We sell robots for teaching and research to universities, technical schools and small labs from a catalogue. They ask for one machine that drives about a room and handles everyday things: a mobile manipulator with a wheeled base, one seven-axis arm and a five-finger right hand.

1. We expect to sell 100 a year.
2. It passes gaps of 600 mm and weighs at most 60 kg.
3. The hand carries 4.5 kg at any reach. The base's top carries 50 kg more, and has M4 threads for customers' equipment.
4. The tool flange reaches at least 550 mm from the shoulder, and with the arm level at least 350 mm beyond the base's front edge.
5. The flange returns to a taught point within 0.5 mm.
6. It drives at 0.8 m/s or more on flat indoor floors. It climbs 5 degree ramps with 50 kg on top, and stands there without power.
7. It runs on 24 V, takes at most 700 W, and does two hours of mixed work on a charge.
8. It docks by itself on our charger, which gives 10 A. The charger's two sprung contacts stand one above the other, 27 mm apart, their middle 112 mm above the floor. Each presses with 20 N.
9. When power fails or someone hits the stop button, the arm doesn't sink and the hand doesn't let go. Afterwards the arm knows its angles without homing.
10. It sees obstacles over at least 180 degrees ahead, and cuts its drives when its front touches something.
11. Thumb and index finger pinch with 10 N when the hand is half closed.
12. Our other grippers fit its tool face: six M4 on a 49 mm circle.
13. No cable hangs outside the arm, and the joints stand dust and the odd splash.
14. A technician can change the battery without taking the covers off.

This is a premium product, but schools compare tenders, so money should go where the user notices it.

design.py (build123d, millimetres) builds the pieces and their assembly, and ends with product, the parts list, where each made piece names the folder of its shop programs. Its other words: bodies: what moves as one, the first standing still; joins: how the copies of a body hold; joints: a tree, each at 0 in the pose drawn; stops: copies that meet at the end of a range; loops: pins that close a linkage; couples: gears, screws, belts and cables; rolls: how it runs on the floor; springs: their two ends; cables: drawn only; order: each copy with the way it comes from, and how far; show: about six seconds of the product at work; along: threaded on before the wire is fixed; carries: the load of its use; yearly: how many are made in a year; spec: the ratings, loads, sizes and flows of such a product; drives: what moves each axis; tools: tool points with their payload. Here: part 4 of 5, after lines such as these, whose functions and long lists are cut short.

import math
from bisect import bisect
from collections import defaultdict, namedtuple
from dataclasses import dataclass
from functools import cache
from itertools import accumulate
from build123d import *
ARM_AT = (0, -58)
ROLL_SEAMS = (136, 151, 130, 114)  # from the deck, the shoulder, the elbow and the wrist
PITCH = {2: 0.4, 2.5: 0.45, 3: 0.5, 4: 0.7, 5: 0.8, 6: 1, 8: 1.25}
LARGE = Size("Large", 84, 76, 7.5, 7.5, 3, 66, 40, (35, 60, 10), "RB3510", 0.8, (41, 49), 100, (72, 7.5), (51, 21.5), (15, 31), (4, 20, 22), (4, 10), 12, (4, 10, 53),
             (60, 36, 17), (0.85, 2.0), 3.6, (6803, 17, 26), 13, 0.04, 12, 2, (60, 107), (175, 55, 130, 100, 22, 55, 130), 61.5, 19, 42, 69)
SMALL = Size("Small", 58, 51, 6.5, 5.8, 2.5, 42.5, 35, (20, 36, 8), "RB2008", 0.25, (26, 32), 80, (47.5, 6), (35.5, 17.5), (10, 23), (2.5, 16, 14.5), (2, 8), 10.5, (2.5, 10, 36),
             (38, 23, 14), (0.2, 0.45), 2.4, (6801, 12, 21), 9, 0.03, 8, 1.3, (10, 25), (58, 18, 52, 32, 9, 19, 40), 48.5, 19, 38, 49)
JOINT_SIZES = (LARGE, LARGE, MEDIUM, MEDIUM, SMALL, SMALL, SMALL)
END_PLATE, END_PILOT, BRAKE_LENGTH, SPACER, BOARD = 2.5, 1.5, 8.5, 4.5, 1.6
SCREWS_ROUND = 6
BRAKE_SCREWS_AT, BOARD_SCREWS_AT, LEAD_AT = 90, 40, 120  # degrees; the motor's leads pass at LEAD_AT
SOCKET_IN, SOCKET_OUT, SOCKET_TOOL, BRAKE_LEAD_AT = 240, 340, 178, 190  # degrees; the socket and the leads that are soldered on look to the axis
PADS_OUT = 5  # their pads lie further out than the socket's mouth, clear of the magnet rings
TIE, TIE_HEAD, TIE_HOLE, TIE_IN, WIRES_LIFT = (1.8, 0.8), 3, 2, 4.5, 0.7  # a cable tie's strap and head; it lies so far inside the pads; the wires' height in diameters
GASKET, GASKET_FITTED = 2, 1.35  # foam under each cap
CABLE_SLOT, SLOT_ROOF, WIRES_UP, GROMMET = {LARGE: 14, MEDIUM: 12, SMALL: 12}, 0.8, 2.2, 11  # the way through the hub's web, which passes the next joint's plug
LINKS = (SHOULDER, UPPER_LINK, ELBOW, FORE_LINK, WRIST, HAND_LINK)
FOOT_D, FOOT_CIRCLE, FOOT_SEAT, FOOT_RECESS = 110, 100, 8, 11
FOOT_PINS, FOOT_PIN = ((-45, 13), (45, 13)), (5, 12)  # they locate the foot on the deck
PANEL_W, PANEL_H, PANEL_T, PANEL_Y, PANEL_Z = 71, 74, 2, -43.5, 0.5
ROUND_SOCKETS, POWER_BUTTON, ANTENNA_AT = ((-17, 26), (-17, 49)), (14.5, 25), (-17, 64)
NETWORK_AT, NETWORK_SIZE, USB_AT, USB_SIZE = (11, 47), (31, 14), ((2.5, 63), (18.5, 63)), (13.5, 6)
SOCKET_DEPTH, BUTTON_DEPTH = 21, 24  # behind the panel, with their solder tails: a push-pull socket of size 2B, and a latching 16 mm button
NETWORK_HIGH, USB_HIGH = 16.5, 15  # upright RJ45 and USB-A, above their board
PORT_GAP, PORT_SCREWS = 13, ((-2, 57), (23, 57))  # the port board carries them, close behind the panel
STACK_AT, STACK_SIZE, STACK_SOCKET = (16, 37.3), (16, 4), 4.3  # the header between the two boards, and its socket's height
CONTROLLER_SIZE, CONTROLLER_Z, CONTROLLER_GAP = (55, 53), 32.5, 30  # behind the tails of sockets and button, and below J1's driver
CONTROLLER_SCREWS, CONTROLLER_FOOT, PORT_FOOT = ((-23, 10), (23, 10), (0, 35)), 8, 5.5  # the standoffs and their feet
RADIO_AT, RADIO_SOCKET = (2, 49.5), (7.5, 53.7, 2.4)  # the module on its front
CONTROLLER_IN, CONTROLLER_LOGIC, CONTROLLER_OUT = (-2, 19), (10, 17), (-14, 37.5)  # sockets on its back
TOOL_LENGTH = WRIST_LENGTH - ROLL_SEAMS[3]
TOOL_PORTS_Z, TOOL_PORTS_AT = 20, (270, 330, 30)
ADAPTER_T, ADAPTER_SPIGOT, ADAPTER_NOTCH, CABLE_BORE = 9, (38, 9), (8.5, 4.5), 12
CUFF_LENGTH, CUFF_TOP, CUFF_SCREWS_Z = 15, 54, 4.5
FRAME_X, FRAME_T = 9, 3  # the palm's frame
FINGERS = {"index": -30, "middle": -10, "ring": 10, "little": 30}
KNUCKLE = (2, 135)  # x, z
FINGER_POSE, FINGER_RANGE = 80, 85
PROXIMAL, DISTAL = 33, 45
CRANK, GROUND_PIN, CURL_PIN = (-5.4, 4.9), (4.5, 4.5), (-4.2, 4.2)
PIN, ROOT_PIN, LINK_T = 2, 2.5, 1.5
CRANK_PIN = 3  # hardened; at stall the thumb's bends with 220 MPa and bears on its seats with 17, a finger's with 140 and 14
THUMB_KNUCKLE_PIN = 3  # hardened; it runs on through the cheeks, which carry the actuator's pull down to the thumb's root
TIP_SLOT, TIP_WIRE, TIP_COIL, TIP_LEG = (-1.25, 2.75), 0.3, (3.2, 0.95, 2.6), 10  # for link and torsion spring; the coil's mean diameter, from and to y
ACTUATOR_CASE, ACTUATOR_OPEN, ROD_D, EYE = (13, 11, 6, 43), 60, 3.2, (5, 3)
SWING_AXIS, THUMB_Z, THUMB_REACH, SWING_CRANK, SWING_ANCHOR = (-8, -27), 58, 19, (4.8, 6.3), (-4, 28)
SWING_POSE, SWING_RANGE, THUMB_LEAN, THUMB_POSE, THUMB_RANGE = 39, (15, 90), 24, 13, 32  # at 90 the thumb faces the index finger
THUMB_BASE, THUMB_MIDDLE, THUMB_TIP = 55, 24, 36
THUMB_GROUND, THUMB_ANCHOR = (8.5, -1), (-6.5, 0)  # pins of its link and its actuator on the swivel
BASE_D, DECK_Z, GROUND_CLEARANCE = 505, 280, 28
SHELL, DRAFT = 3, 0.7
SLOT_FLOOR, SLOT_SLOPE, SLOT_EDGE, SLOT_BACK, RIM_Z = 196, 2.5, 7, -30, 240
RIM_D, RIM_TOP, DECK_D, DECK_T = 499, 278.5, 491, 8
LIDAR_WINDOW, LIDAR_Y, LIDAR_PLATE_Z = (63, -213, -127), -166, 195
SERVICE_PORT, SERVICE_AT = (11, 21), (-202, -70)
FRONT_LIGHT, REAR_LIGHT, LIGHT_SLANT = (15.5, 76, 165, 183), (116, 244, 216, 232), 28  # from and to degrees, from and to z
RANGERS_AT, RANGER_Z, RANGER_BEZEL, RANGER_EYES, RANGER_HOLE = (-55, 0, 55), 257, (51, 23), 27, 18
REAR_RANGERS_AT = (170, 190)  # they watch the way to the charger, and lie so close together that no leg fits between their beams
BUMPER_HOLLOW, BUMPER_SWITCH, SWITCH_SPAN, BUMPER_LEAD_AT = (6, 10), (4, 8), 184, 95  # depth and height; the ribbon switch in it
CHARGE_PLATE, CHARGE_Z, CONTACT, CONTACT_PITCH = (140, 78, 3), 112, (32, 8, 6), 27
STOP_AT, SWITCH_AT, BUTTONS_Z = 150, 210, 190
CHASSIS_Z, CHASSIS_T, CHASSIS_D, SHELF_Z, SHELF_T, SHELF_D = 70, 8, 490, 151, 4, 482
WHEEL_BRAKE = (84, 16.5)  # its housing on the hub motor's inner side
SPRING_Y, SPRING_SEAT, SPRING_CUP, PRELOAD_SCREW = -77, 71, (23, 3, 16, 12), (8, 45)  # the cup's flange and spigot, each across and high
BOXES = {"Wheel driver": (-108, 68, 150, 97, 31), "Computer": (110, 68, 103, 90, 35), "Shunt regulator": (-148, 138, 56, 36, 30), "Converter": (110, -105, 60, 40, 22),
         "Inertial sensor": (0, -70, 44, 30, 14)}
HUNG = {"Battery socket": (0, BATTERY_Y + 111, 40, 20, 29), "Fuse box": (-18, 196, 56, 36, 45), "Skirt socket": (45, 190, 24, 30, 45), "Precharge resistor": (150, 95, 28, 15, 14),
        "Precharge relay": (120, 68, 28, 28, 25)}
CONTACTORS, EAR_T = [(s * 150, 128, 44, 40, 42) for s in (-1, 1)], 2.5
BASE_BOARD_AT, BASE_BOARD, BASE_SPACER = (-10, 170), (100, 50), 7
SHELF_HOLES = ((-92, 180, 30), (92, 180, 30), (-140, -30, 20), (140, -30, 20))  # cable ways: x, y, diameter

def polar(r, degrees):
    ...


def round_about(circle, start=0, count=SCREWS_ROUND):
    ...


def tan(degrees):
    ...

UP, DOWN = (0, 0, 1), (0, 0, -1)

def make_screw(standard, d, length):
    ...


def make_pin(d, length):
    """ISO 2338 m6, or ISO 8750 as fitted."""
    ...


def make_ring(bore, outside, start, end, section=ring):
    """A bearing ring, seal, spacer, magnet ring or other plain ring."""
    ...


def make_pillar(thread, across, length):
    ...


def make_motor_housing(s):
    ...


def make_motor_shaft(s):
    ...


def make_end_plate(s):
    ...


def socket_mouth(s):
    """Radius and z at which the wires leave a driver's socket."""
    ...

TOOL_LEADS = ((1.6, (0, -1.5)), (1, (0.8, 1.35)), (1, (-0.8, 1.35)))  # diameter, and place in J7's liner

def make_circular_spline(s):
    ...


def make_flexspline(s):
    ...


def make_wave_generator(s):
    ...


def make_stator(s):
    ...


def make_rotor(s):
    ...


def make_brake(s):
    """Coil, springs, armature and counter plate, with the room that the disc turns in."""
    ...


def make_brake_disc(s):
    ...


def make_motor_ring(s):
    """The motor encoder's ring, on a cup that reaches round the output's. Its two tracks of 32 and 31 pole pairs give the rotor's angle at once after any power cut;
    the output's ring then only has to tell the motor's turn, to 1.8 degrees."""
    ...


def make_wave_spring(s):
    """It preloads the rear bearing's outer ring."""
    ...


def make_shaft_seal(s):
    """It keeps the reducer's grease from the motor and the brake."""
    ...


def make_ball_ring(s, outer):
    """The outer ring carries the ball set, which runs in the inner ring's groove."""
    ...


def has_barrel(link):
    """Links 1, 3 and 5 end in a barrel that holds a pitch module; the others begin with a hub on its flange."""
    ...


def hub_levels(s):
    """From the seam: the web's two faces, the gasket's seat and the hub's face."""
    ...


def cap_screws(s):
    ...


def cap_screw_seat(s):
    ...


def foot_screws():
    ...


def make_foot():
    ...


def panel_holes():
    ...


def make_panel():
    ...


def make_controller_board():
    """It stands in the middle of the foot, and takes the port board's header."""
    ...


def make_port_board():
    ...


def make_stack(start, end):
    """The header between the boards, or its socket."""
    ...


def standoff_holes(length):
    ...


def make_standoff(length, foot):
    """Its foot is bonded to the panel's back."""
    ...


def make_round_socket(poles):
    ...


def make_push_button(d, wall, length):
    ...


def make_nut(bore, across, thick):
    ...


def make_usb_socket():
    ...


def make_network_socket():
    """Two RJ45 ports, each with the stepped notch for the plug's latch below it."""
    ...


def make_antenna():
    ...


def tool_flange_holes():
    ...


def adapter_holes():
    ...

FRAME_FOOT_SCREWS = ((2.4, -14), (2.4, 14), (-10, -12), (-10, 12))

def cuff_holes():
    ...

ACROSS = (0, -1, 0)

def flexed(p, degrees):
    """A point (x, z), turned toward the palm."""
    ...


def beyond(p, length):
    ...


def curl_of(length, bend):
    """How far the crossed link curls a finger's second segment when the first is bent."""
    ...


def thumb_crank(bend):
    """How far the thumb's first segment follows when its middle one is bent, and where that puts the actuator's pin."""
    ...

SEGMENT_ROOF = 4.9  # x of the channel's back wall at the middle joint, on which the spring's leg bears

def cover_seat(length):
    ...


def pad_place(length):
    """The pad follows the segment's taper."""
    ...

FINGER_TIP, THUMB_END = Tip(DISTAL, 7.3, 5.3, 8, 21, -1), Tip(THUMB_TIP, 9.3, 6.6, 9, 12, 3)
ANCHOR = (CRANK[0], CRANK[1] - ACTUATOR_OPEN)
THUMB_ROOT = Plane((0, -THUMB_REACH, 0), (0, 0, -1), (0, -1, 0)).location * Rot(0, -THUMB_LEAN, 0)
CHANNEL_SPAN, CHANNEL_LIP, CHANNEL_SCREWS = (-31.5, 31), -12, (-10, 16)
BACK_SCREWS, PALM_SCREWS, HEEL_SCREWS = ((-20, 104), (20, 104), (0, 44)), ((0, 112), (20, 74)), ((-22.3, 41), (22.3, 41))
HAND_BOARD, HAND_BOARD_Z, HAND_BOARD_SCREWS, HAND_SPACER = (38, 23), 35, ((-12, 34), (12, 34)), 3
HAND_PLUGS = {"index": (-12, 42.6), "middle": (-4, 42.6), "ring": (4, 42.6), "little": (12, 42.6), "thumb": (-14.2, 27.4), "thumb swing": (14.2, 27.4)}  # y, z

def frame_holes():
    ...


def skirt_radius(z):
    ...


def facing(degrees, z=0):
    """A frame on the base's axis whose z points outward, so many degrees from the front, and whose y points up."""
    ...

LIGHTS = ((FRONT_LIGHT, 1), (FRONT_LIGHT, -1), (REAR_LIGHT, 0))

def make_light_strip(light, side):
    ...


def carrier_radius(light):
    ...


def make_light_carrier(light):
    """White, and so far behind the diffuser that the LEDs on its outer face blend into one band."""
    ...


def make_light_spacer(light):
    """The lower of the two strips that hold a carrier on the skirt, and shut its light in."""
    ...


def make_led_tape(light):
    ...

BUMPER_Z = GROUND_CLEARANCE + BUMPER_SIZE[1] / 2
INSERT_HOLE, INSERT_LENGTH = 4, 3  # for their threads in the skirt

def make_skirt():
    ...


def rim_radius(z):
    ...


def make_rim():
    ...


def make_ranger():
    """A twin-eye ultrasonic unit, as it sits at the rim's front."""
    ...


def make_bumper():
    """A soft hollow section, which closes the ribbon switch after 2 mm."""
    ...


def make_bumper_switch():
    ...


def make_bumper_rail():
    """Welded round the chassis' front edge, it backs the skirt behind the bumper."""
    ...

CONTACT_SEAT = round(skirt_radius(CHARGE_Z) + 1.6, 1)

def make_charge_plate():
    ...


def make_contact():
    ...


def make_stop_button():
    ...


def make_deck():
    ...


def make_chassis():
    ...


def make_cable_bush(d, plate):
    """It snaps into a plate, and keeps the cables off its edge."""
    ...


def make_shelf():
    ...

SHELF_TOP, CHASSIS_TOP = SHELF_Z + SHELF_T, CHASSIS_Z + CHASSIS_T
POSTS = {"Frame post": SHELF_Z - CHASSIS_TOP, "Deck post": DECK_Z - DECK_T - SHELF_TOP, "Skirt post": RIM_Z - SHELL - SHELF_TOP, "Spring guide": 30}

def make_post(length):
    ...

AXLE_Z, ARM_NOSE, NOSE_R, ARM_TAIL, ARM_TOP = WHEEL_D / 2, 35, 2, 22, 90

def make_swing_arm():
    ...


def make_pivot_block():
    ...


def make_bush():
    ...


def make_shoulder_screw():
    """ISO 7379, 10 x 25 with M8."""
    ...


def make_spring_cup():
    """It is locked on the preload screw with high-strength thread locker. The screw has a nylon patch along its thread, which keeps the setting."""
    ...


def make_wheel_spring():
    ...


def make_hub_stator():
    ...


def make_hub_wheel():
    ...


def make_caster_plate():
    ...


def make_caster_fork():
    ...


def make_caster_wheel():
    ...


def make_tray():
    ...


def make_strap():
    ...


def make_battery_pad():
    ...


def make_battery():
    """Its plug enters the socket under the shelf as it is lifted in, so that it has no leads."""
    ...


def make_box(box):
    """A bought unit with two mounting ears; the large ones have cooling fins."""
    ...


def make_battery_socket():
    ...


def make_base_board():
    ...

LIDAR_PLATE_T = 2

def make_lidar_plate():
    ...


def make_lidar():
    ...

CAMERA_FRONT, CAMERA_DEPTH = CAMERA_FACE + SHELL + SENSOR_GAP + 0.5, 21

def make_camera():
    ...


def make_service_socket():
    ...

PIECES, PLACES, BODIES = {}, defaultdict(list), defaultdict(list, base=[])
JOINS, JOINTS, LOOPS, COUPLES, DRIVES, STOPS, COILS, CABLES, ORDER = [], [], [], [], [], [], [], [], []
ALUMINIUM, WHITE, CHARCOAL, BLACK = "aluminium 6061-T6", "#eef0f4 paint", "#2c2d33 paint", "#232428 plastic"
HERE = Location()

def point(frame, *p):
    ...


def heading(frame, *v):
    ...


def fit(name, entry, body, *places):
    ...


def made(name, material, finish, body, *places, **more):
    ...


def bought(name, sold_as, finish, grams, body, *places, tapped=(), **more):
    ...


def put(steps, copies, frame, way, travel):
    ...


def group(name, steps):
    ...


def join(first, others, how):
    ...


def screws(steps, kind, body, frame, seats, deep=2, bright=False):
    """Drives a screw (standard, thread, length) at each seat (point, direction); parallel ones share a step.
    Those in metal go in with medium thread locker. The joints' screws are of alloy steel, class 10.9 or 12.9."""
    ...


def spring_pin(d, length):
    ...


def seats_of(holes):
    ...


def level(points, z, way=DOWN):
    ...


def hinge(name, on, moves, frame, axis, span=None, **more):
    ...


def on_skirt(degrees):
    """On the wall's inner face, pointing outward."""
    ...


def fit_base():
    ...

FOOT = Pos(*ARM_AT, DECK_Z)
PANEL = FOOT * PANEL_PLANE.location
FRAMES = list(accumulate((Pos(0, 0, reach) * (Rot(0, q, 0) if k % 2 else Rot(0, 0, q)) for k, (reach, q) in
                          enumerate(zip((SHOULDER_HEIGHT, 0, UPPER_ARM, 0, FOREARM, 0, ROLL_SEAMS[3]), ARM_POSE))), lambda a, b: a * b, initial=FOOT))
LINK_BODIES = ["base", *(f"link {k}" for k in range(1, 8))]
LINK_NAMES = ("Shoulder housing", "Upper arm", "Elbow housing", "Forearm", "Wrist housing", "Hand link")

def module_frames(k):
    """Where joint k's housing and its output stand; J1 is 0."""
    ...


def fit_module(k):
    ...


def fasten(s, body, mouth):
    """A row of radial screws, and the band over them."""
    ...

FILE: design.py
def fit_foot():
    steps = []
    panel = put(steps, made("Panel", ALUMINIUM, "#17359b paint", "base", PANEL), PANEL, UP, 10)
    thread = lambda male, d, pitch, start, end: [{"male": male, "d": d, "pitch": pitch, "from": [0, 0, start], "to": [0, 0, end]}]
    for name, sold_as, finish, d, pitch, spots in (("Round socket", "push-pull socket, size 2B, two poles, key G, 24 V 2 A", "chrome", 15, 1, ROUND_SOCKETS[:1]),
                                                   ("Signal socket", "push-pull socket, size 2B, six poles, key A, 24 V 0.1 A", "chrome", 15, 1, ROUND_SOCKETS[1:]),
                                                   ("Arm switch", "latching push button 16 mm, 24 V 2 A", "stainless steel", 16, 1, [POWER_BUTTON]),
                                                   ("Antenna", "2.4 GHz antenna, right-angled, on an SMA bulkhead socket", "#2a2b2e plastic", 6.34, 0.7, [ANTENNA_AT])):
        places = [PANEL * Pos(*at) for at in spots]
        put(steps, bought(name, sold_as, finish, 14, "base", *places, threads=thread(True, d, pitch, PANEL_T, -6)), PANEL, UP, 30)
        put(steps, bought(name + " nut", f"panel nut {d} x {pitch}", "brass", round(d * d / 200, 1), "base", *places, threads=thread(False, d, pitch, 0, -2)), PANEL, DOWN, 30)
    for name, length, foot, spots in (("Controller standoff", CONTROLLER_GAP, CONTROLLER_FOOT, CONTROLLER_SCREWS), ("Port standoff", PORT_GAP, PORT_FOOT, PORT_SCREWS)):
        standoffs = bought(name, f"bonding standoff M2.5 x {length}, foot {foot}", "brass", round(length / 7, 1), "base", *(PANEL * Pos(*at) for at in spots), tapped=standoff_holes(length))
        join(panel, put(steps, standoffs, PANEL, DOWN, 35), "glue")
    card = []
    board = put(card, made("Port board", "FR4", "green plastic", "base", PANEL * Pos(0, 0, -PORT_GAP - BOARD)), PANEL, UP, 10)
    join(board, put(card, bought("Network socket", f"RJ45 double socket, upright, {NETWORK_HIGH} high, shielded, one port with magnetics and one plain", "nickel", 9, "base", PANEL * Pos(*NETWORK_AT))
                    + bought("USB socket", f"USB-A socket, upright, {USB_HIGH} high", "steel", 3, "base", *(PANEL * Pos(*at) for at in USB_AT)), PANEL, UP, 10), "solder")
    join(board, put(card, bought("Stack header", "stacking pin header 2 x 8, pitch 2", "black plastic", 1, "base", PANEL), PANEL, DOWN, 10), "solder")
    put(steps, group("ports", card), PANEL, DOWN, 35)
    screws(steps, ("ISO4762", 2.5, 6), "base", PANEL, level(PORT_SCREWS, -PORT_GAP - BOARD, UP))
    card = []
    board = put(card, made("Controller board", "FR4", "green plastic", "base", PANEL * Pos(0, 0, -CONTROLLER_GAP - BOARD)), PANEL, UP, 10)
    join(board, put(card, bought("Stack socket", "socket strip 2 x 8, pitch 2", "black plastic", 0.5, "base", PANEL), PANEL, UP, 10), "solder")
    put(steps, group("controller", card), PANEL, DOWN, 15)
    screws(steps, ("ISO4762", 2.5, 6), "base", PANEL, level(CONTROLLER_SCREWS, -CONTROLLER_GAP - BOARD, UP))
    join(["Deck-1"], put(ORDER, fit(*spring_pin(*FOOT_PIN), "base", *(FOOT * Pos(*at, 1 - DECK_T) for at in FOOT_PINS)), HERE, UP, 15), "press")
    put(ORDER, made("Foot", "aluminium A356", WHITE, "base", FOOT), HERE, UP, 20)
    screws(ORDER, ("ISO4762", 6, 16), "base", FOOT, level(foot_screws(), FOOT_SEAT), ROLL_SEAMS[0])
    put(ORDER, group("panel", steps), PANEL, UP, 50)
    screws(ORDER, ("ISO10642", 2, 6), "base", PANEL, seats_of(panel_holes()))


def fit_arm():
    fit_foot()
    for k, (link, name) in enumerate(zip(LINKS, LINK_NAMES)):
        fit_module(k)
        s, body, out = JOINT_SIZES[k], LINK_BODIES[k + 1], module_frames(k)[1]
        casting = put(ORDER, made(name, "aluminium A356", WHITE, body, FRAMES[k + 1]), out, UP, 25)
        if has_barrel(link):
            fasten(s, body, out * Rot(180, 0, 0))
            continue
        screws(ORDER, ("ISO4762", *s.hub_screw[:2]), body, out, level(round_about(s.hub_screw[2]), hub_levels(s)[1]), 15)
        join(casting, put(ORDER, bought(f"{s.name} grommet", f"slit flat-cable grommet for three {s.wire} mm wires", "black rubber", 0.5, body, out, material="rubber EPDM"), out, (0, 1, 0), GROMMET), "glue")
        join(casting, put(ORDER, bought(f"{s.name} gasket", f"self-adhesive EPDM foam ring {s.cap} x {GASKET}", "black rubber", 0.3, body, out, material="foam"), out, UP, 10), "glue")
        put(ORDER, made(f"{s.name} cap", "PA12", "#101013 paint", body, out), out, UP, 20)
        screws(ORDER, ("ISO4762", 2, 6), body, out, level(cap_screws(s), cap_screw_seat(s)))
    fit_module(6)
    tool = FRAMES[7]
    put(ORDER, made("Tool flange", ALUMINIUM, "aluminium", "link 7", tool), tool, UP, 25)
    fasten(SMALL, "link 7", tool * Rot(180, 0, 0))
    thread = [{"male": True, "d": 8, "pitch": PITCH[8], "from": [0, 0, 0], "to": [0, 0, -8]}]
    for k, hole in enumerate(tool_flange_holes()[-3:]):
        place = tool * Plane(hole.at, z_dir=-Vector(hole.along)).location
        name, sold_as = ("Teach button", "push button M8, 24 V 0.1 A") if k else ("Tool socket", "round socket M8, four poles, 24 V 2 A, with cap")
        put(ORDER, bought(name, sold_as, "chrome", 5, "link 7", place, threads=thread), place, UP, 15)
    steps = []
    adapter = put(steps, made("Hand adapter", ALUMINIUM, "aluminium", "link 7", FLANGE), tool, UP, 15)
    join(adapter, put(steps, bought("Wrist socket", "keyed round socket 12 mm, 24 V, two 8 A and two signal contacts", "black plastic", 4, "link 7", FLANGE), tool, DOWN, 30), "glue")
    put(ORDER, group("adapter", steps), tool, UP, 15)
    screws(ORDER, ("ISO4762", 4, 10), "link 7", FLANGE, seats_of(adapter_holes()[:SCREWS_ROUND]))


# ---------------------------------------------------------------- Hand
FLANGE = FRAMES[7] * Pos(0, 0, TOOL_LENGTH)
HAND = FLANGE * Pos(0, 0, ADAPTER_T)
# One case and motor with two gearings. At stall they give 11 N at a half-closed finger's pad, and 15 N at the thumb's.
ACTUATORS = {"Actuator": "110 N, 150 N at stall, 35 mm/s", "Thumb actuator": "170 N, 230 N at stall, 15 mm/s"}


def bent(frame, at, degrees):
    return frame * Pos(at[0], 0, at[1]) * Rot(0, -degrees, 0)


def pin(steps, body, holder, frame, at, start, length, d=PIN, hardened=False):
    """A dowel pin along y, pressed into its holder."""
    place = frame * Pos(at[0], start, at[1]) * Rot(-90, 0, 0)
    hard = {"bought": f"hardened and ground dowel pin ISO 8734 {d} m6 x {length}, 58 HRC", "finish": "steel", "material": "bearing steel 100Cr6"}
    copy = fit(f"Pin {d}x{length}", hard if hardened else {"bought": f"ISO2338 {d}x{length}"}, body, place)
    join(holder, put(steps, copy, frame, (0, math.copysign(1, start + length / 2 - 0.01), 0), length + 8), "press")


def aimed(frame, start, end):
    """A frame at start whose z points to end; both lie in the frame's plane of x and z."""
    return bent(frame, start, math.degrees(math.atan2(start[0] - end[0], end[1] - start[1])))


def fit_actuator(name, on, pulls, frame, anchor, crank, stroke, kind="Actuator"):
    case, length = aimed(frame, anchor, crank), math.dist(anchor, crank)
    sold_as = f"miniature linear actuator 12 V, stroke 10, {ACTUATORS[kind]}, self-locking screw, with driver and force sensor"
    pair = bought(f"{kind} case", sold_as, "#2a2b2e plastic", 19, f"{name} actuator", case) + bought(f"{kind} rod", sold_as, "steel", 2, f"{name} rod", case * Pos(0, 0, length))
    hinge(f"{name} actuator", on, f"{name} actuator", case, ACROSS)
    JOINTS.append({"name": f"{name} rod", "type": "slide", "on": f"{name} actuator", "moves": f"{name} rod", "at": point(case, 0, 0, ACTUATOR_CASE[3]), "axis": heading(case, *UP),
                   "range": [round(v - length, 2) for v in stroke]})
    LOOPS.append({"between": [f"{name} rod", pulls], "at": point(case, 0, 0, length), "axis": heading(frame, *ACROSS)})
    return pair


def fit_coupler(piece, name, on, pulls, frame, ground, end, y=-LINK_T / 2):
    place = aimed(frame, ground, end) * Pos(0, y, 0)
    hinge(name, on, name, place * Pos(0, LINK_T / 2, 0), ACROSS)
    LOOPS.append({"between": [name, pulls], "at": point(frame, end[0], y + LINK_T / 2, end[1]), "axis": heading(frame, *ACROSS)})
    return made(piece, "stainless steel 304", "stainless steel", name, place * Plane((0, 0, 0), UP, (0, 1, 0)).location)


def fit_digit(steps, name, kind, on, holder, knuckle, length, tip, bend, span, actuator, knuckle_pin, actuator_pin):
    """Two segments on a knuckle: the actuator pulls the first, and a crossed link curls the second."""
    curl = curl_of(length, bend)
    first, body, tip_body = bent(knuckle, (0, 0), bend), f"{name} segment", f"{name} tip"
    second = bent(first, (0, length), curl)
    put(steps, fit_coupler(f"{kind} link", f"{name} link", on, tip_body, knuckle, GROUND_PIN, flexed(beyond(flexed(CURL_PIN, curl), length), bend)), knuckle, UP, 12)
    pin(steps, on, holder, knuckle, GROUND_PIN, -4, 8)
    tip_steps = []
    end = put(tip_steps, made(f"{kind} tip", "PA12", CHARCOAL if kind == "Thumb" else WHITE, tip_body, second), second, UP, 10)
    join(end, put(tip_steps, made(f"{kind} tip pad", "rubber EPDM", "#2c2d33 rubber", tip_body, second), second, (-1, 0, 0), 10), "glue")
    sold_as = f"torsion spring, music wire {TIP_WIRE}, 5 coils on {TIP_COIL[0]}, wound up 55 degrees with the finger straight"
    spring = put(tip_steps, bought(f"{kind} spring", sold_as, "steel", 0.04, tip_body, second, material="spring steel"), second, DOWN, 20)
    COILS.append({"copy": spring[0], "from": [tip_body, point(second, TIP_COIL[0] / 2, TIP_COIL[1] + TIP_WIRE, TIP_LEG + 2)],
                  "to": [body, point(first, SEGMENT_ROOF - TIP_WIRE / 2, TIP_COIL[2] - TIP_WIRE, length + 1 - TIP_LEG)]})
    put(steps, group(tip_body, tip_steps), second, UP, 20)
    pin(steps, tip_body, end, second, CURL_PIN, -3.4, 8)
    segment = put(steps, made(f"{kind} segment", "PA12", WHITE if kind == "Thumb" else CHARCOAL, body, first), first, (1, 0, 0), 25)
    join(segment, put(steps, made(f"{kind} segment cover", "PA12", WHITE, body, first * cover_seat(length).location), first * cover_seat(length).location, UP, 8), "glue")
    pin(steps, body, segment, first, (0, 0), *knuckle_pin)
    pin(steps, body, segment, first, CRANK, *actuator_pin, CRANK_PIN, True)
    pin(steps, body, segment, second, (0, 0), -7, 14)
    join(segment, put(steps, made(f"{kind} segment pad", "rubber EPDM", "#2c2d33 rubber", body, first * pad_place(length)), first, (-1, 0, 0), 14), "glue")
    hinge(name, on, body, knuckle, ACROSS, (-bend, span - bend), holds_by=actuator)
    hinge(tip_body, body, tip_body, second, ACROSS)


def stroke_of(anchor, span):
    return [math.dist(anchor, flexed(CRANK, bend)) for bend in (span, 0)]

def fit_finger(name, y):
    steps, knuckle = [], HAND * Pos(KNUCKLE[0], y, KNUCKLE[1])
    carrier = put(steps, made("Finger carrier", ALUMINIUM, WHITE, "link 7", knuckle), knuckle, UP, 10)
    pair = put(steps, fit_actuator(name, "link 7", f"{name} segment", knuckle, ANCHOR, flexed(CRANK, FINGER_POSE), stroke_of(ANCHOR, FINGER_RANGE)), knuckle, (-1, 0, 0), 15)
    pin(steps, "link 7", carrier, knuckle, ANCHOR, -4, 8)
    fit_digit(steps, name, "Finger", "link 7", carrier, knuckle, PROXIMAL, FINGER_TIP, FINGER_POSE, FINGER_RANGE, pair, (-7, 14), (-7, 14))
    DRIVES.append({"joint": name, "by": pair, "rated": 0.58, "peak": 0.8, "speed": 260})
    return group(name + " finger", steps)


SWIVEL = HAND * Pos(*SWING_AXIS, THUMB_Z) * Rot(0, 0, -SWING_POSE)
THUMB_BEND, THUMB_PIN = thumb_crank(THUMB_POSE)
THUMB = bent(SWIVEL * THUMB_ROOT, (0, 0), THUMB_BEND)


def fit_thumb():
    steps, root, link_y = [], SWIVEL * THUMB_ROOT, 7.7
    swivel = put(steps, made("Thumb swivel", "PA12", BLACK, "thumb swivel", SWIVEL), SWIVEL, UP, 10)
    stroke = [math.dist(THUMB_ANCHOR, thumb_crank(bend)[1]) for bend in (THUMB_RANGE, 0)]
    pair = put(steps, fit_actuator("thumb", "thumb swivel", "thumb segment", root, THUMB_ANCHOR, THUMB_PIN, stroke, "Thumb actuator"), THUMB, UP, 15)
    pin(steps, "thumb swivel", swivel, root, THUMB_ANCHOR, -6, 12, hardened=True)
    put(steps, fit_coupler("Thumb base link", "thumb base link", "thumb swivel", "thumb segment", root, THUMB_GROUND, THUMB_PIN, link_y), root, (0, 1, 0), 10)
    pin(steps, "thumb swivel", swivel, root, THUMB_GROUND, -2.6, 12, hardened=True)
    base = put(steps, made("Thumb base", "PA12", WHITE, "thumb base", THUMB), THUMB, UP, 75)
    pin(steps, "thumb swivel", swivel, THUMB, (0, 0), -12, 24, ROOT_PIN, True)
    join(base, put(steps, made("Thumb sleeve", "rubber EPDM", "#2c2d33 rubber", "thumb base", THUMB), THUMB, UP, 60), "glue")
    fit_digit(steps, "thumb", "Thumb", "thumb base", base, THUMB * Pos(0, 0, THUMB_BASE), THUMB_MIDDLE, THUMB_END, THUMB_POSE, THUMB_RANGE, pair, (-11, 22, THUMB_KNUCKLE_PIN, True), (-8.7, 18))
    hinge("thumb base", "thumb swivel", "thumb base", THUMB, ACROSS)
    DRIVES.append({"joint": "thumb", "by": pair, "rated": 1.4, "peak": 1.9, "speed": 70})
    flat = HAND * Pos(0, 0, THUMB_Z) * Rot(90, 0, 0)  # its x and z are the hand's x and -y
    lying = lambda p: (p[0], -p[1])
    crank_at = lambda swing: lying([a + b for a, b in zip(SWING_AXIS, flexed(SWING_CRANK, -swing))])
    stroke = [math.dist(lying(SWING_ANCHOR), crank_at(swing)) for swing in SWING_RANGE]
    pair = put(steps, fit_actuator("thumb swing", "link 7", "thumb swivel", flat, lying(SWING_ANCHOR), crank_at(SWING_POSE), stroke), HAND, (0, 1, 0), 20)
    pin(steps, "thumb swivel", swivel, flat, crank_at(SWING_POSE), -5, 10, CRANK_PIN, True)
    thumb, steps = group("thumb", steps), []
    channel = put(steps, made("Thumb channel", ALUMINIUM, "#1d1e21 paint", "link 7", HAND), HAND, UP, 10)
    put(steps, thumb, HAND, (-1, 0, 0), 30)
    pin(steps, "link 7", channel, flat, lying(SWING_AXIS), -10, 20, 3)
    pin(steps, "link 7", channel, flat, lying(SWING_ANCHOR), -10, 20)
    hinge("thumb swing", "link 7", "thumb swivel", SWIVEL, DOWN, [swing - SWING_POSE for swing in SWING_RANGE], holds_by=pair)
    DRIVES.append({"joint": "thumb swing", "by": pair, "rated": 0.65, "peak": 0.8, "speed": 107})
    return group("thumb unit", steps)


HAND_CARD = HAND * Plane((FRAME_X - HAND_SPACER, 0, HAND_BOARD_Z), (0, -1, 0), (-1, 0, 0)).location


def fit_hand():
    steps, holes, palm, back = [], frame_holes(), (-1, 0, 0), (1, 0, 0)
    cuff = put(steps, made("Cuff", ALUMINIUM, WHITE, "link 7", HAND), HAND, UP, 10)
    join(cuff, put(steps, bought("Wrist plug", "keyed round plug 20 mm, 24 V, two 8 A and two signal contacts", "black plastic", 3, "link 7", HAND), HAND, UP, 20), "glue")
    put(steps, made("Palm frame", "structural steel S355", "zinc steel", "link 7", HAND), HAND, UP, 10)
    screws(steps, ("ISO4762", 4, 8), "link 7", HAND, level(FRAME_FOOT_SCREWS, CUFF_LENGTH + FRAME_T))
    spots = [(-y, z - HAND_BOARD_Z) for y, z in HAND_BOARD_SCREWS]
    put(steps, bought("Hand board spacer", "spacer 2.2 x 4 x 3", "brass", 0.2, "link 7", *(HAND_CARD * Pos(*at, -HAND_SPACER) for at in spots)), HAND, palm, 20)
    put(steps, made("Hand board", "FR4", "green plastic", "link 7", HAND_CARD), HAND, palm, 30)
    screws(steps, ("ISO4762", 2, 8), "link 7", HAND_CARD, level(spots, BOARD))
    put(steps, fit_thumb(), HAND, palm, 40)
    screws(steps, ("ISO10642", 2.5, 6), "link 7", HAND, seats_of(holes[8:10]))
    shell = put(steps, made("Palm shell", "PA12", WHITE, "link 7", HAND), HAND, palm, 90)
    screws(steps, ("TAPPING", 2.2, 9.5), "link 7", HAND, [((FRAME_X + FRAME_T, y, z), palm) for y, z in PALM_SCREWS])
    join(shell, put(steps, made("Palm pad", "rubber EPDM", "#2c2d33 rubber", "link 7", HAND), HAND, palm, 90), "glue")
    for name, y in FINGERS.items():
        put(steps, fit_finger(name, y), HAND, UP, 80)
    screws(steps, ("ISO10642", 2, 6), "link 7", HAND, seats_of(holes[:8]))
    put(steps, made("Heel cover", "PA12", WHITE, "link 7", HAND), HAND, palm, 60)
    screws(steps, ("TAPPING", 2.2, 9.5), "link 7", HAND, [((FRAME_X + FRAME_T, y, z), palm) for y, z in HEEL_SCREWS])
    put(steps, made("Back shell", "PA12", WHITE, "link 7", HAND), HAND, back, 30)
    screws(steps, ("ISO4762", 2, 5), "link 7", HAND, [((FRAME_X + FRAME_T + 2, y, z), palm) for y, z in BACK_SCREWS], 8)
    put(ORDER, group("hand", steps), HAND, UP, 25)
    screws(ORDER, ("ISO10642", 3, 16), "link 7", HAND, seats_of(cuff_holes()[:4]))


ROLLING = fit_base()
fit_arm()
fit_hand()


# ================================================================ Cables
RED, BLUE, GREY, DARK = "red rubber", "blue rubber", "grey rubber", "black rubber"
CABLE_BEND = 4  # diameters


def on(body, frame, *points):
    return [(body, (frame * Pos(*p)).position) for p in points]


def cable(d, finish, stops):
    """Runs straight from stop to stop (body, point), and rounds each corner."""
    ways = [(b - a).normalized() for (_, a), (_, b) in zip(stops, stops[1:])]
    through = [(*stops[0], ways[0])]
    for (body, p), u, v in zip(stops[1:], ways, ways[1:]):
        back = CABLE_BEND * d * tan(u.get_angle(v) / 2)
        through += [(body, p - u * back, u), (body, p + v * back, v)] if back > 0.1 else [(body, p, v)]
    through.append((*stops[-1], ways[-1]))
    CABLES.append({"d": d, "finish": finish, "through": [[body, [round(c, 2) for c in p], [round(c, 4) for c in way]] for body, p, way in through]})


LANES = ((-1, RED), (0, BLUE), (1, DARK))  # plus, the twisted bus pair, minus


def through_joint(k, x, y, pads=SOCKET_OUT):
    """From its pads on a driver, under the cable tie and into the cable tube. It is soldered, tied and threaded on the bench, so that no plug has to pass a liner;
    its other end has the plug for the next driver's socket, and hangs out of the module's flange. Its cores are fine-stranded, and twist between tie and grommet only."""
    s = JOINT_SIZES[k]
    r, z = socket_mouth(s)[0], s.board_front - BOARD - WIRES_LIFT * s.wire
    return on(LINK_BODIES[k], module_frames(k)[0] * Rot(0, 0, pads), (r + PADS_OUT, y, z), (x, y, z), (x, y, z + 16))


def to_roll_driver(k, y, back):
    r, z = socket_mouth(JOINT_SIZES[k])
    return on(LINK_BODIES[k], module_frames(k)[0] * Rot(0, 0, SOCKET_IN), (0, y, z - back), (0, y, z), (r, y, z))


def wire_arm():
    # Each lead from joint to joint is 80 longer than drawn: it is plugged in before the module slides home, and the rest lies in the link
    for k, s in enumerate(JOINT_SIZES):
        at, body, frame, d = module_frames(k)[0], LINK_BODIES[k + 1], FRAMES[k + 1], s.wire
        lead = s.circle / 2 - 0.5
        cable(s.lead, DARK, on(LINK_BODIES[k], at * Rot(0, 0, LEAD_AT), (s.stator[0] / 2 + s.lead / 2, 0, s.plate_front + 4.6 - s.lead / 2), (lead, 0, s.plate_front - 0.5), (lead, 0, s.board_front)))
        for y, finish in ((-1.25, RED), (1.25, DARK)):
            cable(1, finish, on(LINK_BODIES[k], at * Rot(0, 0, BRAKE_LEAD_AT), (lead, y, s.brake_end), (lead, y, s.board_front)))
        for lane, finish in LANES:
            x = lane * (d + 0.2)
            if k == 6:
                onward = on(body, frame, (x, 0, 0)) + on(body, FLANGE, (x, 0, -4.5))
                cable(d, finish, on(body, HAND, (-3, x, CUFF_LENGTH), (-3, x, 19), (FRAME_X - HAND_SPACER - BOARD - 1.3, x, 24)))
            elif k % 2 == 0:
                link, t = LINKS[k], JOINT_SIZES[k + 1]
                r, z = socket_mouth(t)
                y, edge = t.seam + z, t.spline[0] / 2
                onward = on(body, frame, (x, 0, link.end), (x, 0, link.end + s.flange_top + 9), (x, y + 6, -edge - 7), (x, y, -edge), (x, y, r))
            else:
                link, y = LINKS[k], s.seam + s.flange_top + WIRES_UP
                onward = on(body, frame, (x, s.seam, 0), (x, y, 0), (x, y, s.tube / 2 + 5)) + to_roll_driver(k + 1, x, 7 * d)
            cable(d, finish, through_joint(k, 0, x) + onward)
    for angle, lane, (d, at) in zip(TOOL_PORTS_AT, (0, -1.45, 1.45), TOOL_LEADS):  # these and the wrist socket's lead are plugged together in the tool flange's room
        port = on("link 7", FRAMES[7], (*at, 0), (*at, TOOL_PORTS_Z), (*polar(SMALL.tube / 2 - 8, angle), TOOL_PORTS_Z))
        cable(d, GREY, through_joint(6, 1.35, lane, SOCKET_TOOL) + port)
    back, (x, z) = PANEL_Y + CONTROLLER_GAP + BOARD, CONTROLLER_OUT
    r, level_z = socket_mouth(LARGE)
    for lane, finish in LANES:
        plug = on("base", module_frames(0)[0] * Rot(0, 0, SOCKET_IN), (r - 9, 2.2 * lane, level_z - 10), (r - 9, 2.2 * lane, level_z), (r, 2.2 * lane, level_z))
        cable(2, finish, on("base", FOOT, (x + 2.2 * lane, back + 5, z), (x + 2.2 * lane, back + 18, z)) + plug)
    x, y, z = RADIO_SOCKET
    cable(1.1, GREY, on("base", PANEL, (*ANTENNA_AT, -6), (*ANTENNA_AT, -10), (-12, 60, -21), (x, y, -21), (x, y, z - CONTROLLER_GAP)))
    cable(3.5, GREY, on("base", PANEL, (*ROUND_SOCKETS[1], -SOCKET_DEPTH), (*ROUND_SOCKETS[1], -CONTROLLER_GAP)))
    for (x, y), depth in ((ROUND_SOCKETS[0], SOCKET_DEPTH), (POWER_BUTTON, BUTTON_DEPTH)):  # they are soldered before the board is screwed on
        for side, finish in ((-1, RED), (1, DARK)):
            cable(1.6, finish, on("base", PANEL, (x + 1.5 * side, y, -depth), (x + 1.5 * side, y, -CONTROLLER_GAP)))


def wire_hand():
    """Two twisted pairs to each actuator: supply and data."""
    face, gap = FRAME_X - HAND_SPACER - BOARD - 4.3, CHANNEL_LIP - 1.4
    for side, finish in ((-0.5, RED), (0.5, GREY)):
        hand = HAND * Pos(0, side, 0)
        start = lambda name: on("link 7", hand, (face, *HAND_PLUGS[name]), (gap, *HAND_PLUGS[name]))
        for name, y in FINGERS.items():
            cable(0.9, finish, start(name) + on("link 7", hand, (gap, HAND_PLUGS[name][0], 76), (-13.4, y, 90)) + on(f"{name} actuator", hand, (-9.9, y, 96)))
        cable(0.9, finish, start("thumb swing") + on("link 7", hand, (gap, 14.2, 54)) + on("thumb swing actuator", hand, (-9.9, 14.2, 60)))
        case = PLACES["Thumb actuator case"][0] * Pos(0, side, 0)
        cable(0.9, finish, start("thumb") + on("link 7", hand, (gap, -14.2, 73), (-10, SWING_AXIS[1], 73)) + on("thumb actuator", case, (-7, 0, -3), (-5.2, 0, ACTUATOR_CASE[2])))


def top_of_box(name, dx=0, dy=0):
    x, y, _, _, height = BOXES[name]
    return x + dx, y + dy, SHELF_TOP + height


def on_hung(box, face, along, z=None):
    """A point on a face of a box that hangs under the shelf; face is (0, 0) for its bottom, else the way it looks."""
    x, y, length, width, height = box
    if face == (0, 0):
        return x + along[0], y + along[1], SHELF_Z - height
    return x + face[0] * length / 2 + abs(face[1]) * along, y + face[1] * width / 2 + abs(face[0]) * along, z


def on_board(dx, dy):
    return BASE_BOARD_AT[0] + dx, BASE_BOARD_AT[1] + dy, SHELF_TOP + BASE_SPACER + BOARD + 6


def overhead(d, finish, start, height, end, *corners):
    """Leaves one unit upright, runs level, and comes upright to another."""
    cable(d, finish, on("base", HERE, start, *((*p[:2], height) for p in (start, *corners, end)), end))


def rising(start, height, *onward):
    return on("base", HERE, start, (*start[:2], height), *onward)


def along_skirt(first, last, z, r=243):
    """Points on the skirt's inside, to which its leads are taped."""
    count = math.ceil(abs(last - first) / 12)
    return [(*polar(r, first + (last - first) * k / count - 90), z) for k in range(count + 1)]


BOARD_PLUGS = {"supply": (-35, -10), "bus": (-21, -10), "ranger 1": (-7, -10), "ranger 2": (7, -10), "ranger 3": (21, -10), "computer": (35, -10),
               "contactor 1": (-35, 10), "rear ranger 1": (-19, 10), "rear ranger 2": (-23, 10), "skirt": (0, 10), "precharge": (21.25, 10), "contactor 2": (35, 10)}
BOTTOM, FRONT, REAR, LEFT, RIGHT = (0, 0), (0, -1), (0, 1), (1, 0), (-1, 0)


def wire_power():
    """Under the shelf; it is wired on the bench."""
    socket, fuses, skirt, resistor, relay = ((lambda *at, box=box: on_hung(box, *at)) for box in HUNG.values())
    first, second = ((lambda *at, box=box: on_hung(box, BOTTOM, at)) for box in CONTACTORS)
    for side, finish in ((-1, RED), (1, DARK)):
        x, y, z = socket(REAR, 5 * side - 8, 136)
        cable(4, finish, on("base", HERE, (x, y, z), (x, fuses(FRONT, 0)[1], z)))
        x, y, z = socket(LEFT, 0, 134 + 4 * side)
        cable(2.5, finish, on("base", HERE, (x, y, z), (skirt(FRONT, 0)[0], y, z), skirt(FRONT, 0, z)))
        x, y, z = skirt(RIGHT, 0, 125 + 3 * side)
        cable(1.6, RED, on("base", HERE, (x, y, z), (fuses(LEFT, 0)[0], y, z)))
    overhead(1.6, RED, second(-10, -12), 96, relay(BOTTOM, (-6, 0)))
    overhead(1.6, RED, relay(BOTTOM, (6, 0)), 114, resistor(BOTTOM, (-10, 0)))
    overhead(1.6, RED, resistor(BOTTOM, (10, 0)), 96, second(10, -12))
    overhead(4, RED, fuses(BOTTOM, (-20, 0)), 85, first(-10, 10), (-110, 190))
    overhead(4, RED, first(10, 10), 90, second(-10, 10), (-122, 175), (122, 175))
    overhead(4, RED, second(10, 10), 82, fuses(BOTTOM, (-8, -10)), (125, 183))


def wire_skirt():
    """The skirt's leads end in one plug and the charging plate's in another. Both are plugged in through the hatch, and have the slack for it."""
    socket = lambda x, z: [(HUNG["Skirt socket"][0] + x, 226, z), on_hung(HUNG["Skirt socket"], REAR, x, z)]
    for side, finish in ((-1, RED), (1, DARK)):
        z, low = CHARGE_Z + side * CONTACT_PITCH / 2, 94 - 4 * side
        contact = point(facing(180, z), 0, 0, CONTACT_SEAT - 5.2)
        down = [(0, 226, z), (-22, 226, low), (-22, 195, low)] if side > 0 else [(0, 200, z)]
        cable(2.5, finish, on("base", HERE, contact, *down, (22, down[-1][1], down[-1][2]), (22, 230, down[-1][2]), *socket(-1 - 3 * side, 110)))
    drop = lambda k, z: [(*polar(244.5, 84 - 0.6 * k), z), (*polar(244.5, 84 - 0.6 * k), 138 - 2.5 * k), *socket(4, 138 - 2.5 * k)]
    for k, angle, depth, way in ((3, STOP_AT, 34, along_skirt(156, 168, 167, 240)), (0, SWITCH_AT, BUTTON_DEPTH, along_skirt(204, 180, 171, 240))):
        cable(3.2, RED, on("base", on_skirt(angle), (0, 0, -depth), (0, 0, -depth - 14), (0, -20, -depth - 14)) + on("base", HERE, *way, *drop(k, way[-1][2])))
    for k, (light, side) in enumerate(LIGHTS):
        z, r = (light[2] + light[3]) / 2, carrier_radius(light) + 1.1
        end = [(*polar(r, (side or 1) * (light[1] + past) - 90), z) for past in (0, 3)]  # out of the gap's open end
        way = along_skirt(side * (light[1] + 10), 166 * side - 10, 160 + 2.5 * k) if side else along_skirt(light[1] + 3, 186, 208)
        cable(2, DARK, on("base", HERE, *end, *way, *drop((6, -2, -4)[k], way[-1][2])))
    r, at = skirt_radius(BUMPER_Z) + BUMPER_SWITCH[0] / 2, lambda angle, r, z=BUMPER_Z: (*polar(r, angle - 90), z)
    cable(2, DARK, on("base", HERE, at(SWITCH_SPAN / 2, r), at(BUMPER_LEAD_AT - 1, r), at(BUMPER_LEAD_AT + 1, 247), at(100, 247, 45), at(102, 247, 90),
                      *along_skirt(108, 160, 116), *socket(9, 116)))


def wire_base():
    plug, driver, computer, shunt = (lambda name: on_board(*BOARD_PLUGS[name])), *((lambda *at, name=name: top_of_box(name, *at)) for name in ("Wheel driver", "Computer", "Shunt regulator"))
    (left, way, _), (right, *_), tray = *SHELF_HOLES[:2], RIM_Z + 12

    def from_fuses(dx, dy, z, height, *onward):
        """From the fuse box up through the shelf."""
        x, y, _ = on_hung(HUNG["Fuse box"], RIGHT, way + dy - HUNG["Fuse box"][1])
        return on("base", HERE, (x, y, z), (left + dx, y, z), (left + dx, y, height), *onward)

    for dx, finish, z, end in ((-5, RED, 112, driver(8, 27)), (1, DARK, 118, driver(20, 27))):
        cable(4, finish, from_fuses(dx, 7, z, 231, (*end[:2], 231), end))
        overhead(2.5, finish, driver(dx - 25, 36), 200, shunt(dx, -6))
    (inlet, inlet_z), back = CONTROLLER_IN, ARM_AT[1] + PANEL_Y + CONTROLLER_GAP + BOARD + 5
    for dx, (x, top), finish, z in ((-4.6, (inlet - 4.6, inlet_z), DARK, 214), (4.6, (inlet + 4.6, inlet_z), RED, 218), (None, CONTROLLER_IN, BLUE, 206), (0, CONTROLLER_LOGIC, GREY, 222)):
        foot = (ARM_AT[0] + x, back + 13)  # the drives' minus and plus, the computer's link, and the pair of the logic's supply
        onward = ((x, 70, z), (x, 70, tray), (*foot, tray), (*foot, DECK_Z + top), (foot[0], back, DECK_Z + top))
        cable(3, finish, rising(computer(-40, -18), z, *onward) if dx is None else from_fuses(dx, 1, 126 + dx, z, *onward))
    for side, label, (x, y, _) in zip((-1, 1), ("right", "left"), SHELF_HOLES[2:]):
        for d, dx, z, end in ((5, -2.5, 208, driver(30 + 30 * side, -36)), (3.5, 3, 214, driver(40 + 30 * side, -27))):  # the motor's and the brake's, each with a loop for the arm's swing
            out, loop = x + side * dx, -WHEEL_BRAKE[0] / 2 - 22
            cable(d, DARK, on(f"{label} swing arm", HERE, (out, -WHEEL_BRAKE[0] / 2, AXLE_Z), (out, loop, AXLE_Z))
                  + on("base", HERE, (out, loop, 108), (out, y, 133), (out, y, 190), (out, y + 24, z), *[(96, 26, z)][:side > 0], (*end[:2], z), end))
    converter, lane = BOXES["Converter"], SHELF_TOP + 12
    for x, start, z in ((27, None, 226), (32, computer(-40, 0), 204), (37, plug("supply"), 210)):
        onward = ((x, -5, z), (x, -5, lane), (x, converter[1] + x - 32, lane), (converter[0] - converter[2] / 2, converter[1] + x - 32, lane))
        cable(3, DARK, rising(start, z, *onward) if start else from_fuses(8, 6, 136, z, *onward))
    overhead(3, BLUE, plug("bus"), 202, driver(65, 18))
    overhead(3, GREY, plug("computer"), 204, computer(-40, 36))
    for k, (box, x) in enumerate(zip(CONTACTORS, (left, right)), 1):
        start = on_hung(box, REAR, -math.copysign(12, x), 125)
        cable(3, DARK, on("base", HERE, start, (start[0], way - 7, 125), (x, way - 7, 125), (x, way - 7, 190), (*plug(f"contactor {k}")[:2], 190), plug(f"contactor {k}")))
    x, y, z = on_hung(HUNG["Precharge relay"], REAR, -10, 138)
    cable(3, DARK, on("base", HERE, (x, y, z), (x, y + 8, z), (right + 2, 125, z), (right + 2, 160, z), (right - 7, way - 1, z), (right - 7, way - 1, 194), (*plug("precharge")[:2], 194), plug("precharge")))
    x, y, z = on_hung(HUNG["Skirt socket"], LEFT, -6, 122)
    cable(5, GREY, on("base", HERE, (x, y, z), (right, y, z), (right, y, 198), (*plug("skirt")[:2], 198), plug("skirt")))
    front, side = computer(0, -45)[1], computer(-51.5)[0]
    for k, (d, start, *onward) in enumerate(((3.5, (0, LIDAR_Y, LIDAR_PLATE_Z + LIDAR_PLATE_T), (0, LIDAR_Y, 178), (40, -90, 178)), (3.5, (14, CAMERA_FRONT + CAMERA_DEPTH, 172), (14, -140, 172), (43, -90, 172)),
                                             (2.5, (22, BOXES["Inertial sensor"][1] - 8, 163), (42, BOXES["Inertial sensor"][1] - 8, 163)),
                                             (3, (SERVICE_AT[0] + SERVICE_PORT[0] / 2 + 2, SERVICE_AT[1], 183), (-140, -45, 183), (44, -45, 183)))):
        x, _, z = onward[-1]
        cable(d, GREY, on("base", HERE, start, *onward, (x, front + 12 + 5 * k, z), (side, front + 12 + 5 * k, z)))
    for k, angle in enumerate(RANGERS_AT):  # they are plugged into the rangers while the rim is open
        x, eye = 18 + 4 * k, facing(angle, RANGER_Z) * Pos(RANGER_EYES / 2, 0, rim_radius(RANGER_Z) - 16)
        cable(2.5, GREY, rising(plug(f"ranger {k + 1}"), 228, (x, 90, 228), (x, 90, RANGER_Z), (x, -70, RANGER_Z)) + on("base", eye, (0, 0, -40), (0, 0, 0)))
    for k, angle in enumerate(REAR_RANGERS_AT):  # through the same window, and back to the rear above the rim's floor
        x, eye = -7 - 5 * k, facing(angle, RANGER_Z) * Pos(RANGER_EYES / 2, 0, rim_radius(RANGER_Z) - 16)
        cable(2.5, GREY, rising(plug(f"rear ranger {k + 1}"), 232, (x, 95, 232), (x, 95, RANGER_Z)) + on("base", eye, (0, 0, -40), (0, 0, 0)))


wire_power()
wire_skirt()
wire_base()
wire_arm()
wire_hand()

if __name__ == "__main__":
    assembly = Compound(children=[
        *[at * make_chassis() for at in PLACES["Chassis plate"]],  # Chassis plate
        *[at * make_bumper_rail() for at in PLACES["Bumper rail"]],  # Bumper rail
        *[at * make_pivot_block() for at in PLACES["Pivot block"]],  # Pivot block
        *[at * make_screw("ISO4762", 5, 12) for at in PLACES["Cap screw M5x12"]],  # Cap screw M5x12
        *[at * make_swing_arm() for at in PLACES["Swing arm"]],  # Swing arm
        *[at * make_bush() for at in PLACES["Pivot bush"]],  # Pivot bush
        *[at * make_hub_stator() for at in PLACES["Hub motor stator"]],  # Hub motor stator
        *[at * make_hub_wheel() for at in PLACES["Hub wheel"]],  # Hub wheel
        *[at * make_screw("ISO4026", 6, 12) for at in PLACES["Set screw M6x12"]],  # Set screw M6x12
        *[at * make_screw("ISO4026", *PRELOAD_SCREW) for at in PLACES["Set screw M8x45"]],  # Set screw M8x45
        *[at * make_spring_cup() for at in PLACES["Spring cup"]],  # Spring cup
        *[at * make_shoulder_screw() for at in PLACES["Shoulder screw"]],  # Shoulder screw
        *[at * make_wheel_spring() for at in PLACES["Wheel spring"]],  # Wheel spring
        *[at * make_caster_plate() for at in PLACES["Caster plate"]],  # Caster plate
        *[at * make_caster_fork() for at in PLACES["Caster fork"]],  # Caster fork
        *[at * make_caster_wheel() for at in PLACES["Caster wheel"]],  # Caster wheel
        *[at * make_screw("ISO4762", 5, 10) for at in PLACES["Cap screw M5x10"]],  # Cap screw M5x10
        *[at * make_screw("ISO4762", 5, 8) for at in PLACES["Cap screw M5x8"]],  # Cap screw M5x8
        *[at * make_strap() for at in PLACES["Battery strap"]],  # Battery strap
        *[at * make_battery_pad() for at in PLACES["Battery pad"]],  # Battery pad
        *[at * make_post(POSTS["Frame post"]) for at in PLACES["Frame post"]],  # Frame post
        *[at * make_shelf() for at in PLACES["Shelf"]],  # Shelf
        *[at * make_cable_bush(30, SHELF_T) for at in PLACES["Cable bush 30"]],  # Cable bush 30
        *[at * make_cable_bush(20, SHELF_T) for at in PLACES["Cable bush 20"]],  # Cable bush 20
        *[at * make_post(POSTS["Spring guide"]) for at in PLACES["Spring guide"]],  # Spring guide
        *[at * make_screw("ISO10642", 5, 12) for at in PLACES["Countersunk screw M5x12"]],  # Countersunk screw M5x12
        *[at * make_battery_socket() for at in PLACES["Battery socket"]],  # Battery socket
        *[at * make_box(HUNG["Skirt socket"]) for at in PLACES["Skirt socket"]],  # Skirt socket
        *[at * make_box(HUNG["Precharge resistor"]) for at in PLACES["Precharge resistor"]],  # Precharge resistor
        *[at * make_box(HUNG["Precharge relay"]) for at in PLACES["Precharge relay"]],  # Precharge relay
        *[at * make_box(BOXES["Wheel driver"]) for at in PLACES["Wheel driver"]],  # Wheel driver
        *[at * make_box(BOXES["Computer"]) for at in PLACES["Computer"]],  # Computer
        *[at * make_box(CONTACTORS[0]) for at in PLACES["Contactor"]],  # Contactor
        *[at * make_box(HUNG["Fuse box"]) for at in PLACES["Fuse box"]],  # Fuse box
        *[at * make_box(BOXES["Shunt regulator"]) for at in PLACES["Shunt regulator"]],  # Shunt regulator
        *[at * make_box(BOXES["Converter"]) for at in PLACES["Converter"]],  # Converter
        *[at * make_box(BOXES["Inertial sensor"]) for at in PLACES["Inertial sensor"]],  # Inertial sensor
        *[at * make_service_socket() for at in PLACES["Service socket"]],  # Service socket
        *[at * make_screw("ISO4762", 4, 6) for at in PLACES["Cap screw M4x6"]],  # Cap screw M4x6
        *[at * make_ring(3.2, 6, 0, BASE_SPACER) for at in PLACES["Base board spacer"]],  # Base board spacer
        *[at * make_base_board() for at in PLACES["Base board"]],  # Base board
        *[at * make_screw("ISO4762", 3, 12) for at in PLACES["Cap screw M3x12"]],  # Cap screw M3x12
        *[at * make_post(POSTS["Deck post"]) for at in PLACES["Deck post"]],  # Deck post
        *[at * make_post(POSTS["Skirt post"]) for at in PLACES["Skirt post"]],  # Skirt post
        *[at * make_camera() for at in PLACES["Depth camera"]],  # Depth camera
        *[at * make_pillar(3, 5.5, LIDAR_PLATE_Z - SHELF_TOP) for at in PLACES["Lidar pillar"]],  # Lidar pillar
        *[at * make_screw("ISO4762", 3, 8) for at in PLACES["Cap screw M3x8"]],  # Cap screw M3x8
        *[at * make_lidar_plate() for at in PLACES["Lidar plate"]],  # Lidar plate
        *[at * make_lidar() for at in PLACES["Lidar"]],  # Lidar
        *[at * make_screw("ISO7380", 3, 6) for at in PLACES["Button screw M3x6"]],  # Button screw M3x6
        *[at * make_skirt() for at in PLACES["Skirt"]],  # Skirt
        *[at * make_light_strip(*LIGHTS[0]) for at in PLACES["Left light strip"]],  # Left light strip

        *[at * make_led_tape(FRONT_LIGHT) for at in PLACES["Left LED tape"]],  # Left LED tape
        *[at * make_light_strip(*LIGHTS[1]) for at in PLACES["Right light strip"]],  # Right light strip
        *[at * make_led_tape(FRONT_LIGHT) for at in PLACES["Right LED tape"]],  # Right LED tape
        *[at * make_light_strip(*LIGHTS[2]) for at in PLACES["Rear light strip"]],  # Rear light strip
        *[at * make_led_tape(REAR_LIGHT) for at in PLACES["Rear LED tape"]],  # Rear LED tape
        *[at * make_light_carrier(FRONT_LIGHT) for at in PLACES["Front light carrier"]],  # Front light carrier
        *[at * make_light_spacer(FRONT_LIGHT) for at in PLACES["Front light spacer"]],  # Front light spacer
        *[at * make_light_carrier(REAR_LIGHT) for at in PLACES["Rear light carrier"]],  # Rear light carrier
        *[at * make_light_spacer(REAR_LIGHT) for at in PLACES["Rear light spacer"]],  # Rear light spacer
        *[at * make_bumper() for at in PLACES["Bumper"]],  # Bumper
        *[at * make_bumper_switch() for at in PLACES["Bumper switch"]],  # Bumper switch
        *[at * make_charge_plate() for at in PLACES["Charging plate"]],  # Charging plate
        *[at * make_contact() for at in PLACES["Charging contact"]],  # Charging contact
        *[at * make_screw("ISO7380", 4, 8) for at in PLACES["Button screw M4x8"]],  # Button screw M4x8
        *[at * make_screw("ISO7380", 3, 8) for at in PLACES["Button screw M3x8"]],  # Button screw M3x8
        *[at * make_ring(3, INSERT_HOLE + 0.04, -INSERT_LENGTH, 0) for at in PLACES["Insert M3"]],  # Insert M3
        *[at * make_stop_button() for at in PLACES["Stop button"]],  # Stop button
        *[at * make_nut(22, 26, 3) for at in PLACES["Stop button nut"]],  # Stop button nut
        *[at * make_push_button(16, SHELL, BUTTON_DEPTH) for at in PLACES["Main switch"]],  # Main switch
        *[at * make_nut(16, 19, 3) for at in PLACES["Main switch nut"]],  # Main switch nut
        *[at * make_rim() for at in PLACES["Rim"]],  # Rim
        *[at * make_ranger() for at in PLACES["Ultrasonic ranger"]],  # Ultrasonic ranger
        *[at * make_screw("ISO4762", 5, 16) for at in PLACES["Cap screw M5x16"]],  # Cap screw M5x16
        *[at * make_deck() for at in PLACES["Deck"]],  # Deck
        *[at * make_screw("TAPPING", 3.5, 16) for at in PLACES["Tapping screw 3.5x16"]],  # Tapping screw 3.5x16
        *[at * make_screw("ISO10642", 4, 8) for at in PLACES["Countersunk screw M4x8"]],  # Countersunk screw M4x8
        *[at * make_tray() for at in PLACES["Battery tray"]],  # Battery tray
        *[at * make_battery() for at in PLACES["Battery"]],  # Battery
        *[at * make_panel() for at in PLACES["Panel"]],  # Panel
        *[at * make_round_socket(2) for at in PLACES["Round socket"]],  # Round socket
        *[at * make_nut(15, 17, 2) for at in PLACES["Round socket nut"]],  # Round socket nut
        *[at * make_round_socket(6) for at in PLACES["Signal socket"]],  # Signal socket
        *[at * make_nut(15, 17, 2) for at in PLACES["Signal socket nut"]],  # Signal socket nut
        *[at * make_push_button(16, PANEL_T, BUTTON_DEPTH) for at in PLACES["Arm switch"]],  # Arm switch
        *[at * make_nut(16, 18, 2) for at in PLACES["Arm switch nut"]],  # Arm switch nut
        *[at * make_antenna() for at in PLACES["Antenna"]],  # Antenna
        *[at * make_nut(6.34, 8, 2) for at in PLACES["Antenna nut"]],  # Antenna nut
        *[at * make_standoff(CONTROLLER_GAP, CONTROLLER_FOOT) for at in PLACES["Controller standoff"]],  # Controller standoff
        *[at * make_standoff(PORT_GAP, PORT_FOOT) for at in PLACES["Port standoff"]],  # Port standoff
        *[at * make_port_board() for at in PLACES["Port board"]],  # Port board
        *[at * make_stack(STACK_SOCKET - CONTROLLER_GAP, -PORT_GAP - BOARD) for at in PLACES["Stack header"]],  # Stack header
        *[at * make_stack(-CONTROLLER_GAP, STACK_SOCKET - CONTROLLER_GAP) for at in PLACES["Stack socket"]],  # Stack socket
        *[at * make_controller_board() for at in PLACES["Controller board"]],  # Controller board
        *[at * make_network_socket() for at in PLACES["Network socket"]],  # Network socket
        *[at * make_usb_socket() for at in PLACES["USB socket"]],  # USB socket
        *[at * make_screw("ISO4762", 2.5, 6) for at in PLACES["Cap screw M2.5x6"]],  # Cap screw M2.5x6
        *[at * make_foot() for at in PLACES["Foot"]],  # Foot
        *[at * make_pin(*FOOT_PIN) for at in PLACES["Spring pin 5x12"]],  # Spring pin 5x12
        *[at * make_screw("ISO4762", 6, 16) for at in PLACES["Cap screw M6x16"]],  # Cap screw M6x16
        *[at * make_screw("ISO10642", 2, 6) for at in PLACES["Countersunk screw M2x6"]],  # Countersunk screw M2x6
        *[at * make_motor_housing(LARGE) for at in PLACES["Large motor housing"]],  # Large motor housing
        *[at * make_ball_ring(LARGE, True) for at in PLACES["Large bearing outer ring"]],  # Large bearing outer ring
        *[at * make_ball_ring(LARGE, False) for at in PLACES["Large bearing inner ring"]],  # Large bearing inner ring
        *[at * make_stator(LARGE) for at in PLACES["Large stator"]],  # Large stator
        *[at * make_motor_shaft(LARGE) for at in PLACES["Large motor shaft"]],  # Large motor shaft
        *[at * make_rotor(LARGE) for at in PLACES["Large rotor"]],  # Large rotor
        *[at * make_wave_spring(LARGE) for at in PLACES["Large wave spring"]],  # Large wave spring
        *[at * make_end_plate(LARGE) for at in PLACES["Large end plate"]],  # Large end plate
        *[at * make_brake(LARGE) for at in PLACES["Large brake"]],  # Large brake
        *[at * make_brake_disc(LARGE) for at in PLACES["Large brake disc"]],  # Large brake disc
        *[at * make_screw("ISO4762", 3, 16) for at in PLACES["Cap screw M3x16"]],  # Cap screw M3x16
        *[at * make_motor_ring(LARGE) for at in PLACES["Large motor encoder ring"]],  # Large motor encoder ring
        *[at * make_circular_spline(LARGE) for at in PLACES["Large circular spline"]],  # Large circular spline
        *[at * make_flexspline(LARGE) for at in PLACES["Large flexspline"]],  # Large flexspline
        *[at * make_wave_generator(LARGE) for at in PLACES["Large wave generator"]],  # Large wave generator
        *[at * make_shaft_seal(LARGE) for at in PLACES["Large shaft seal"]],  # Large shaft seal
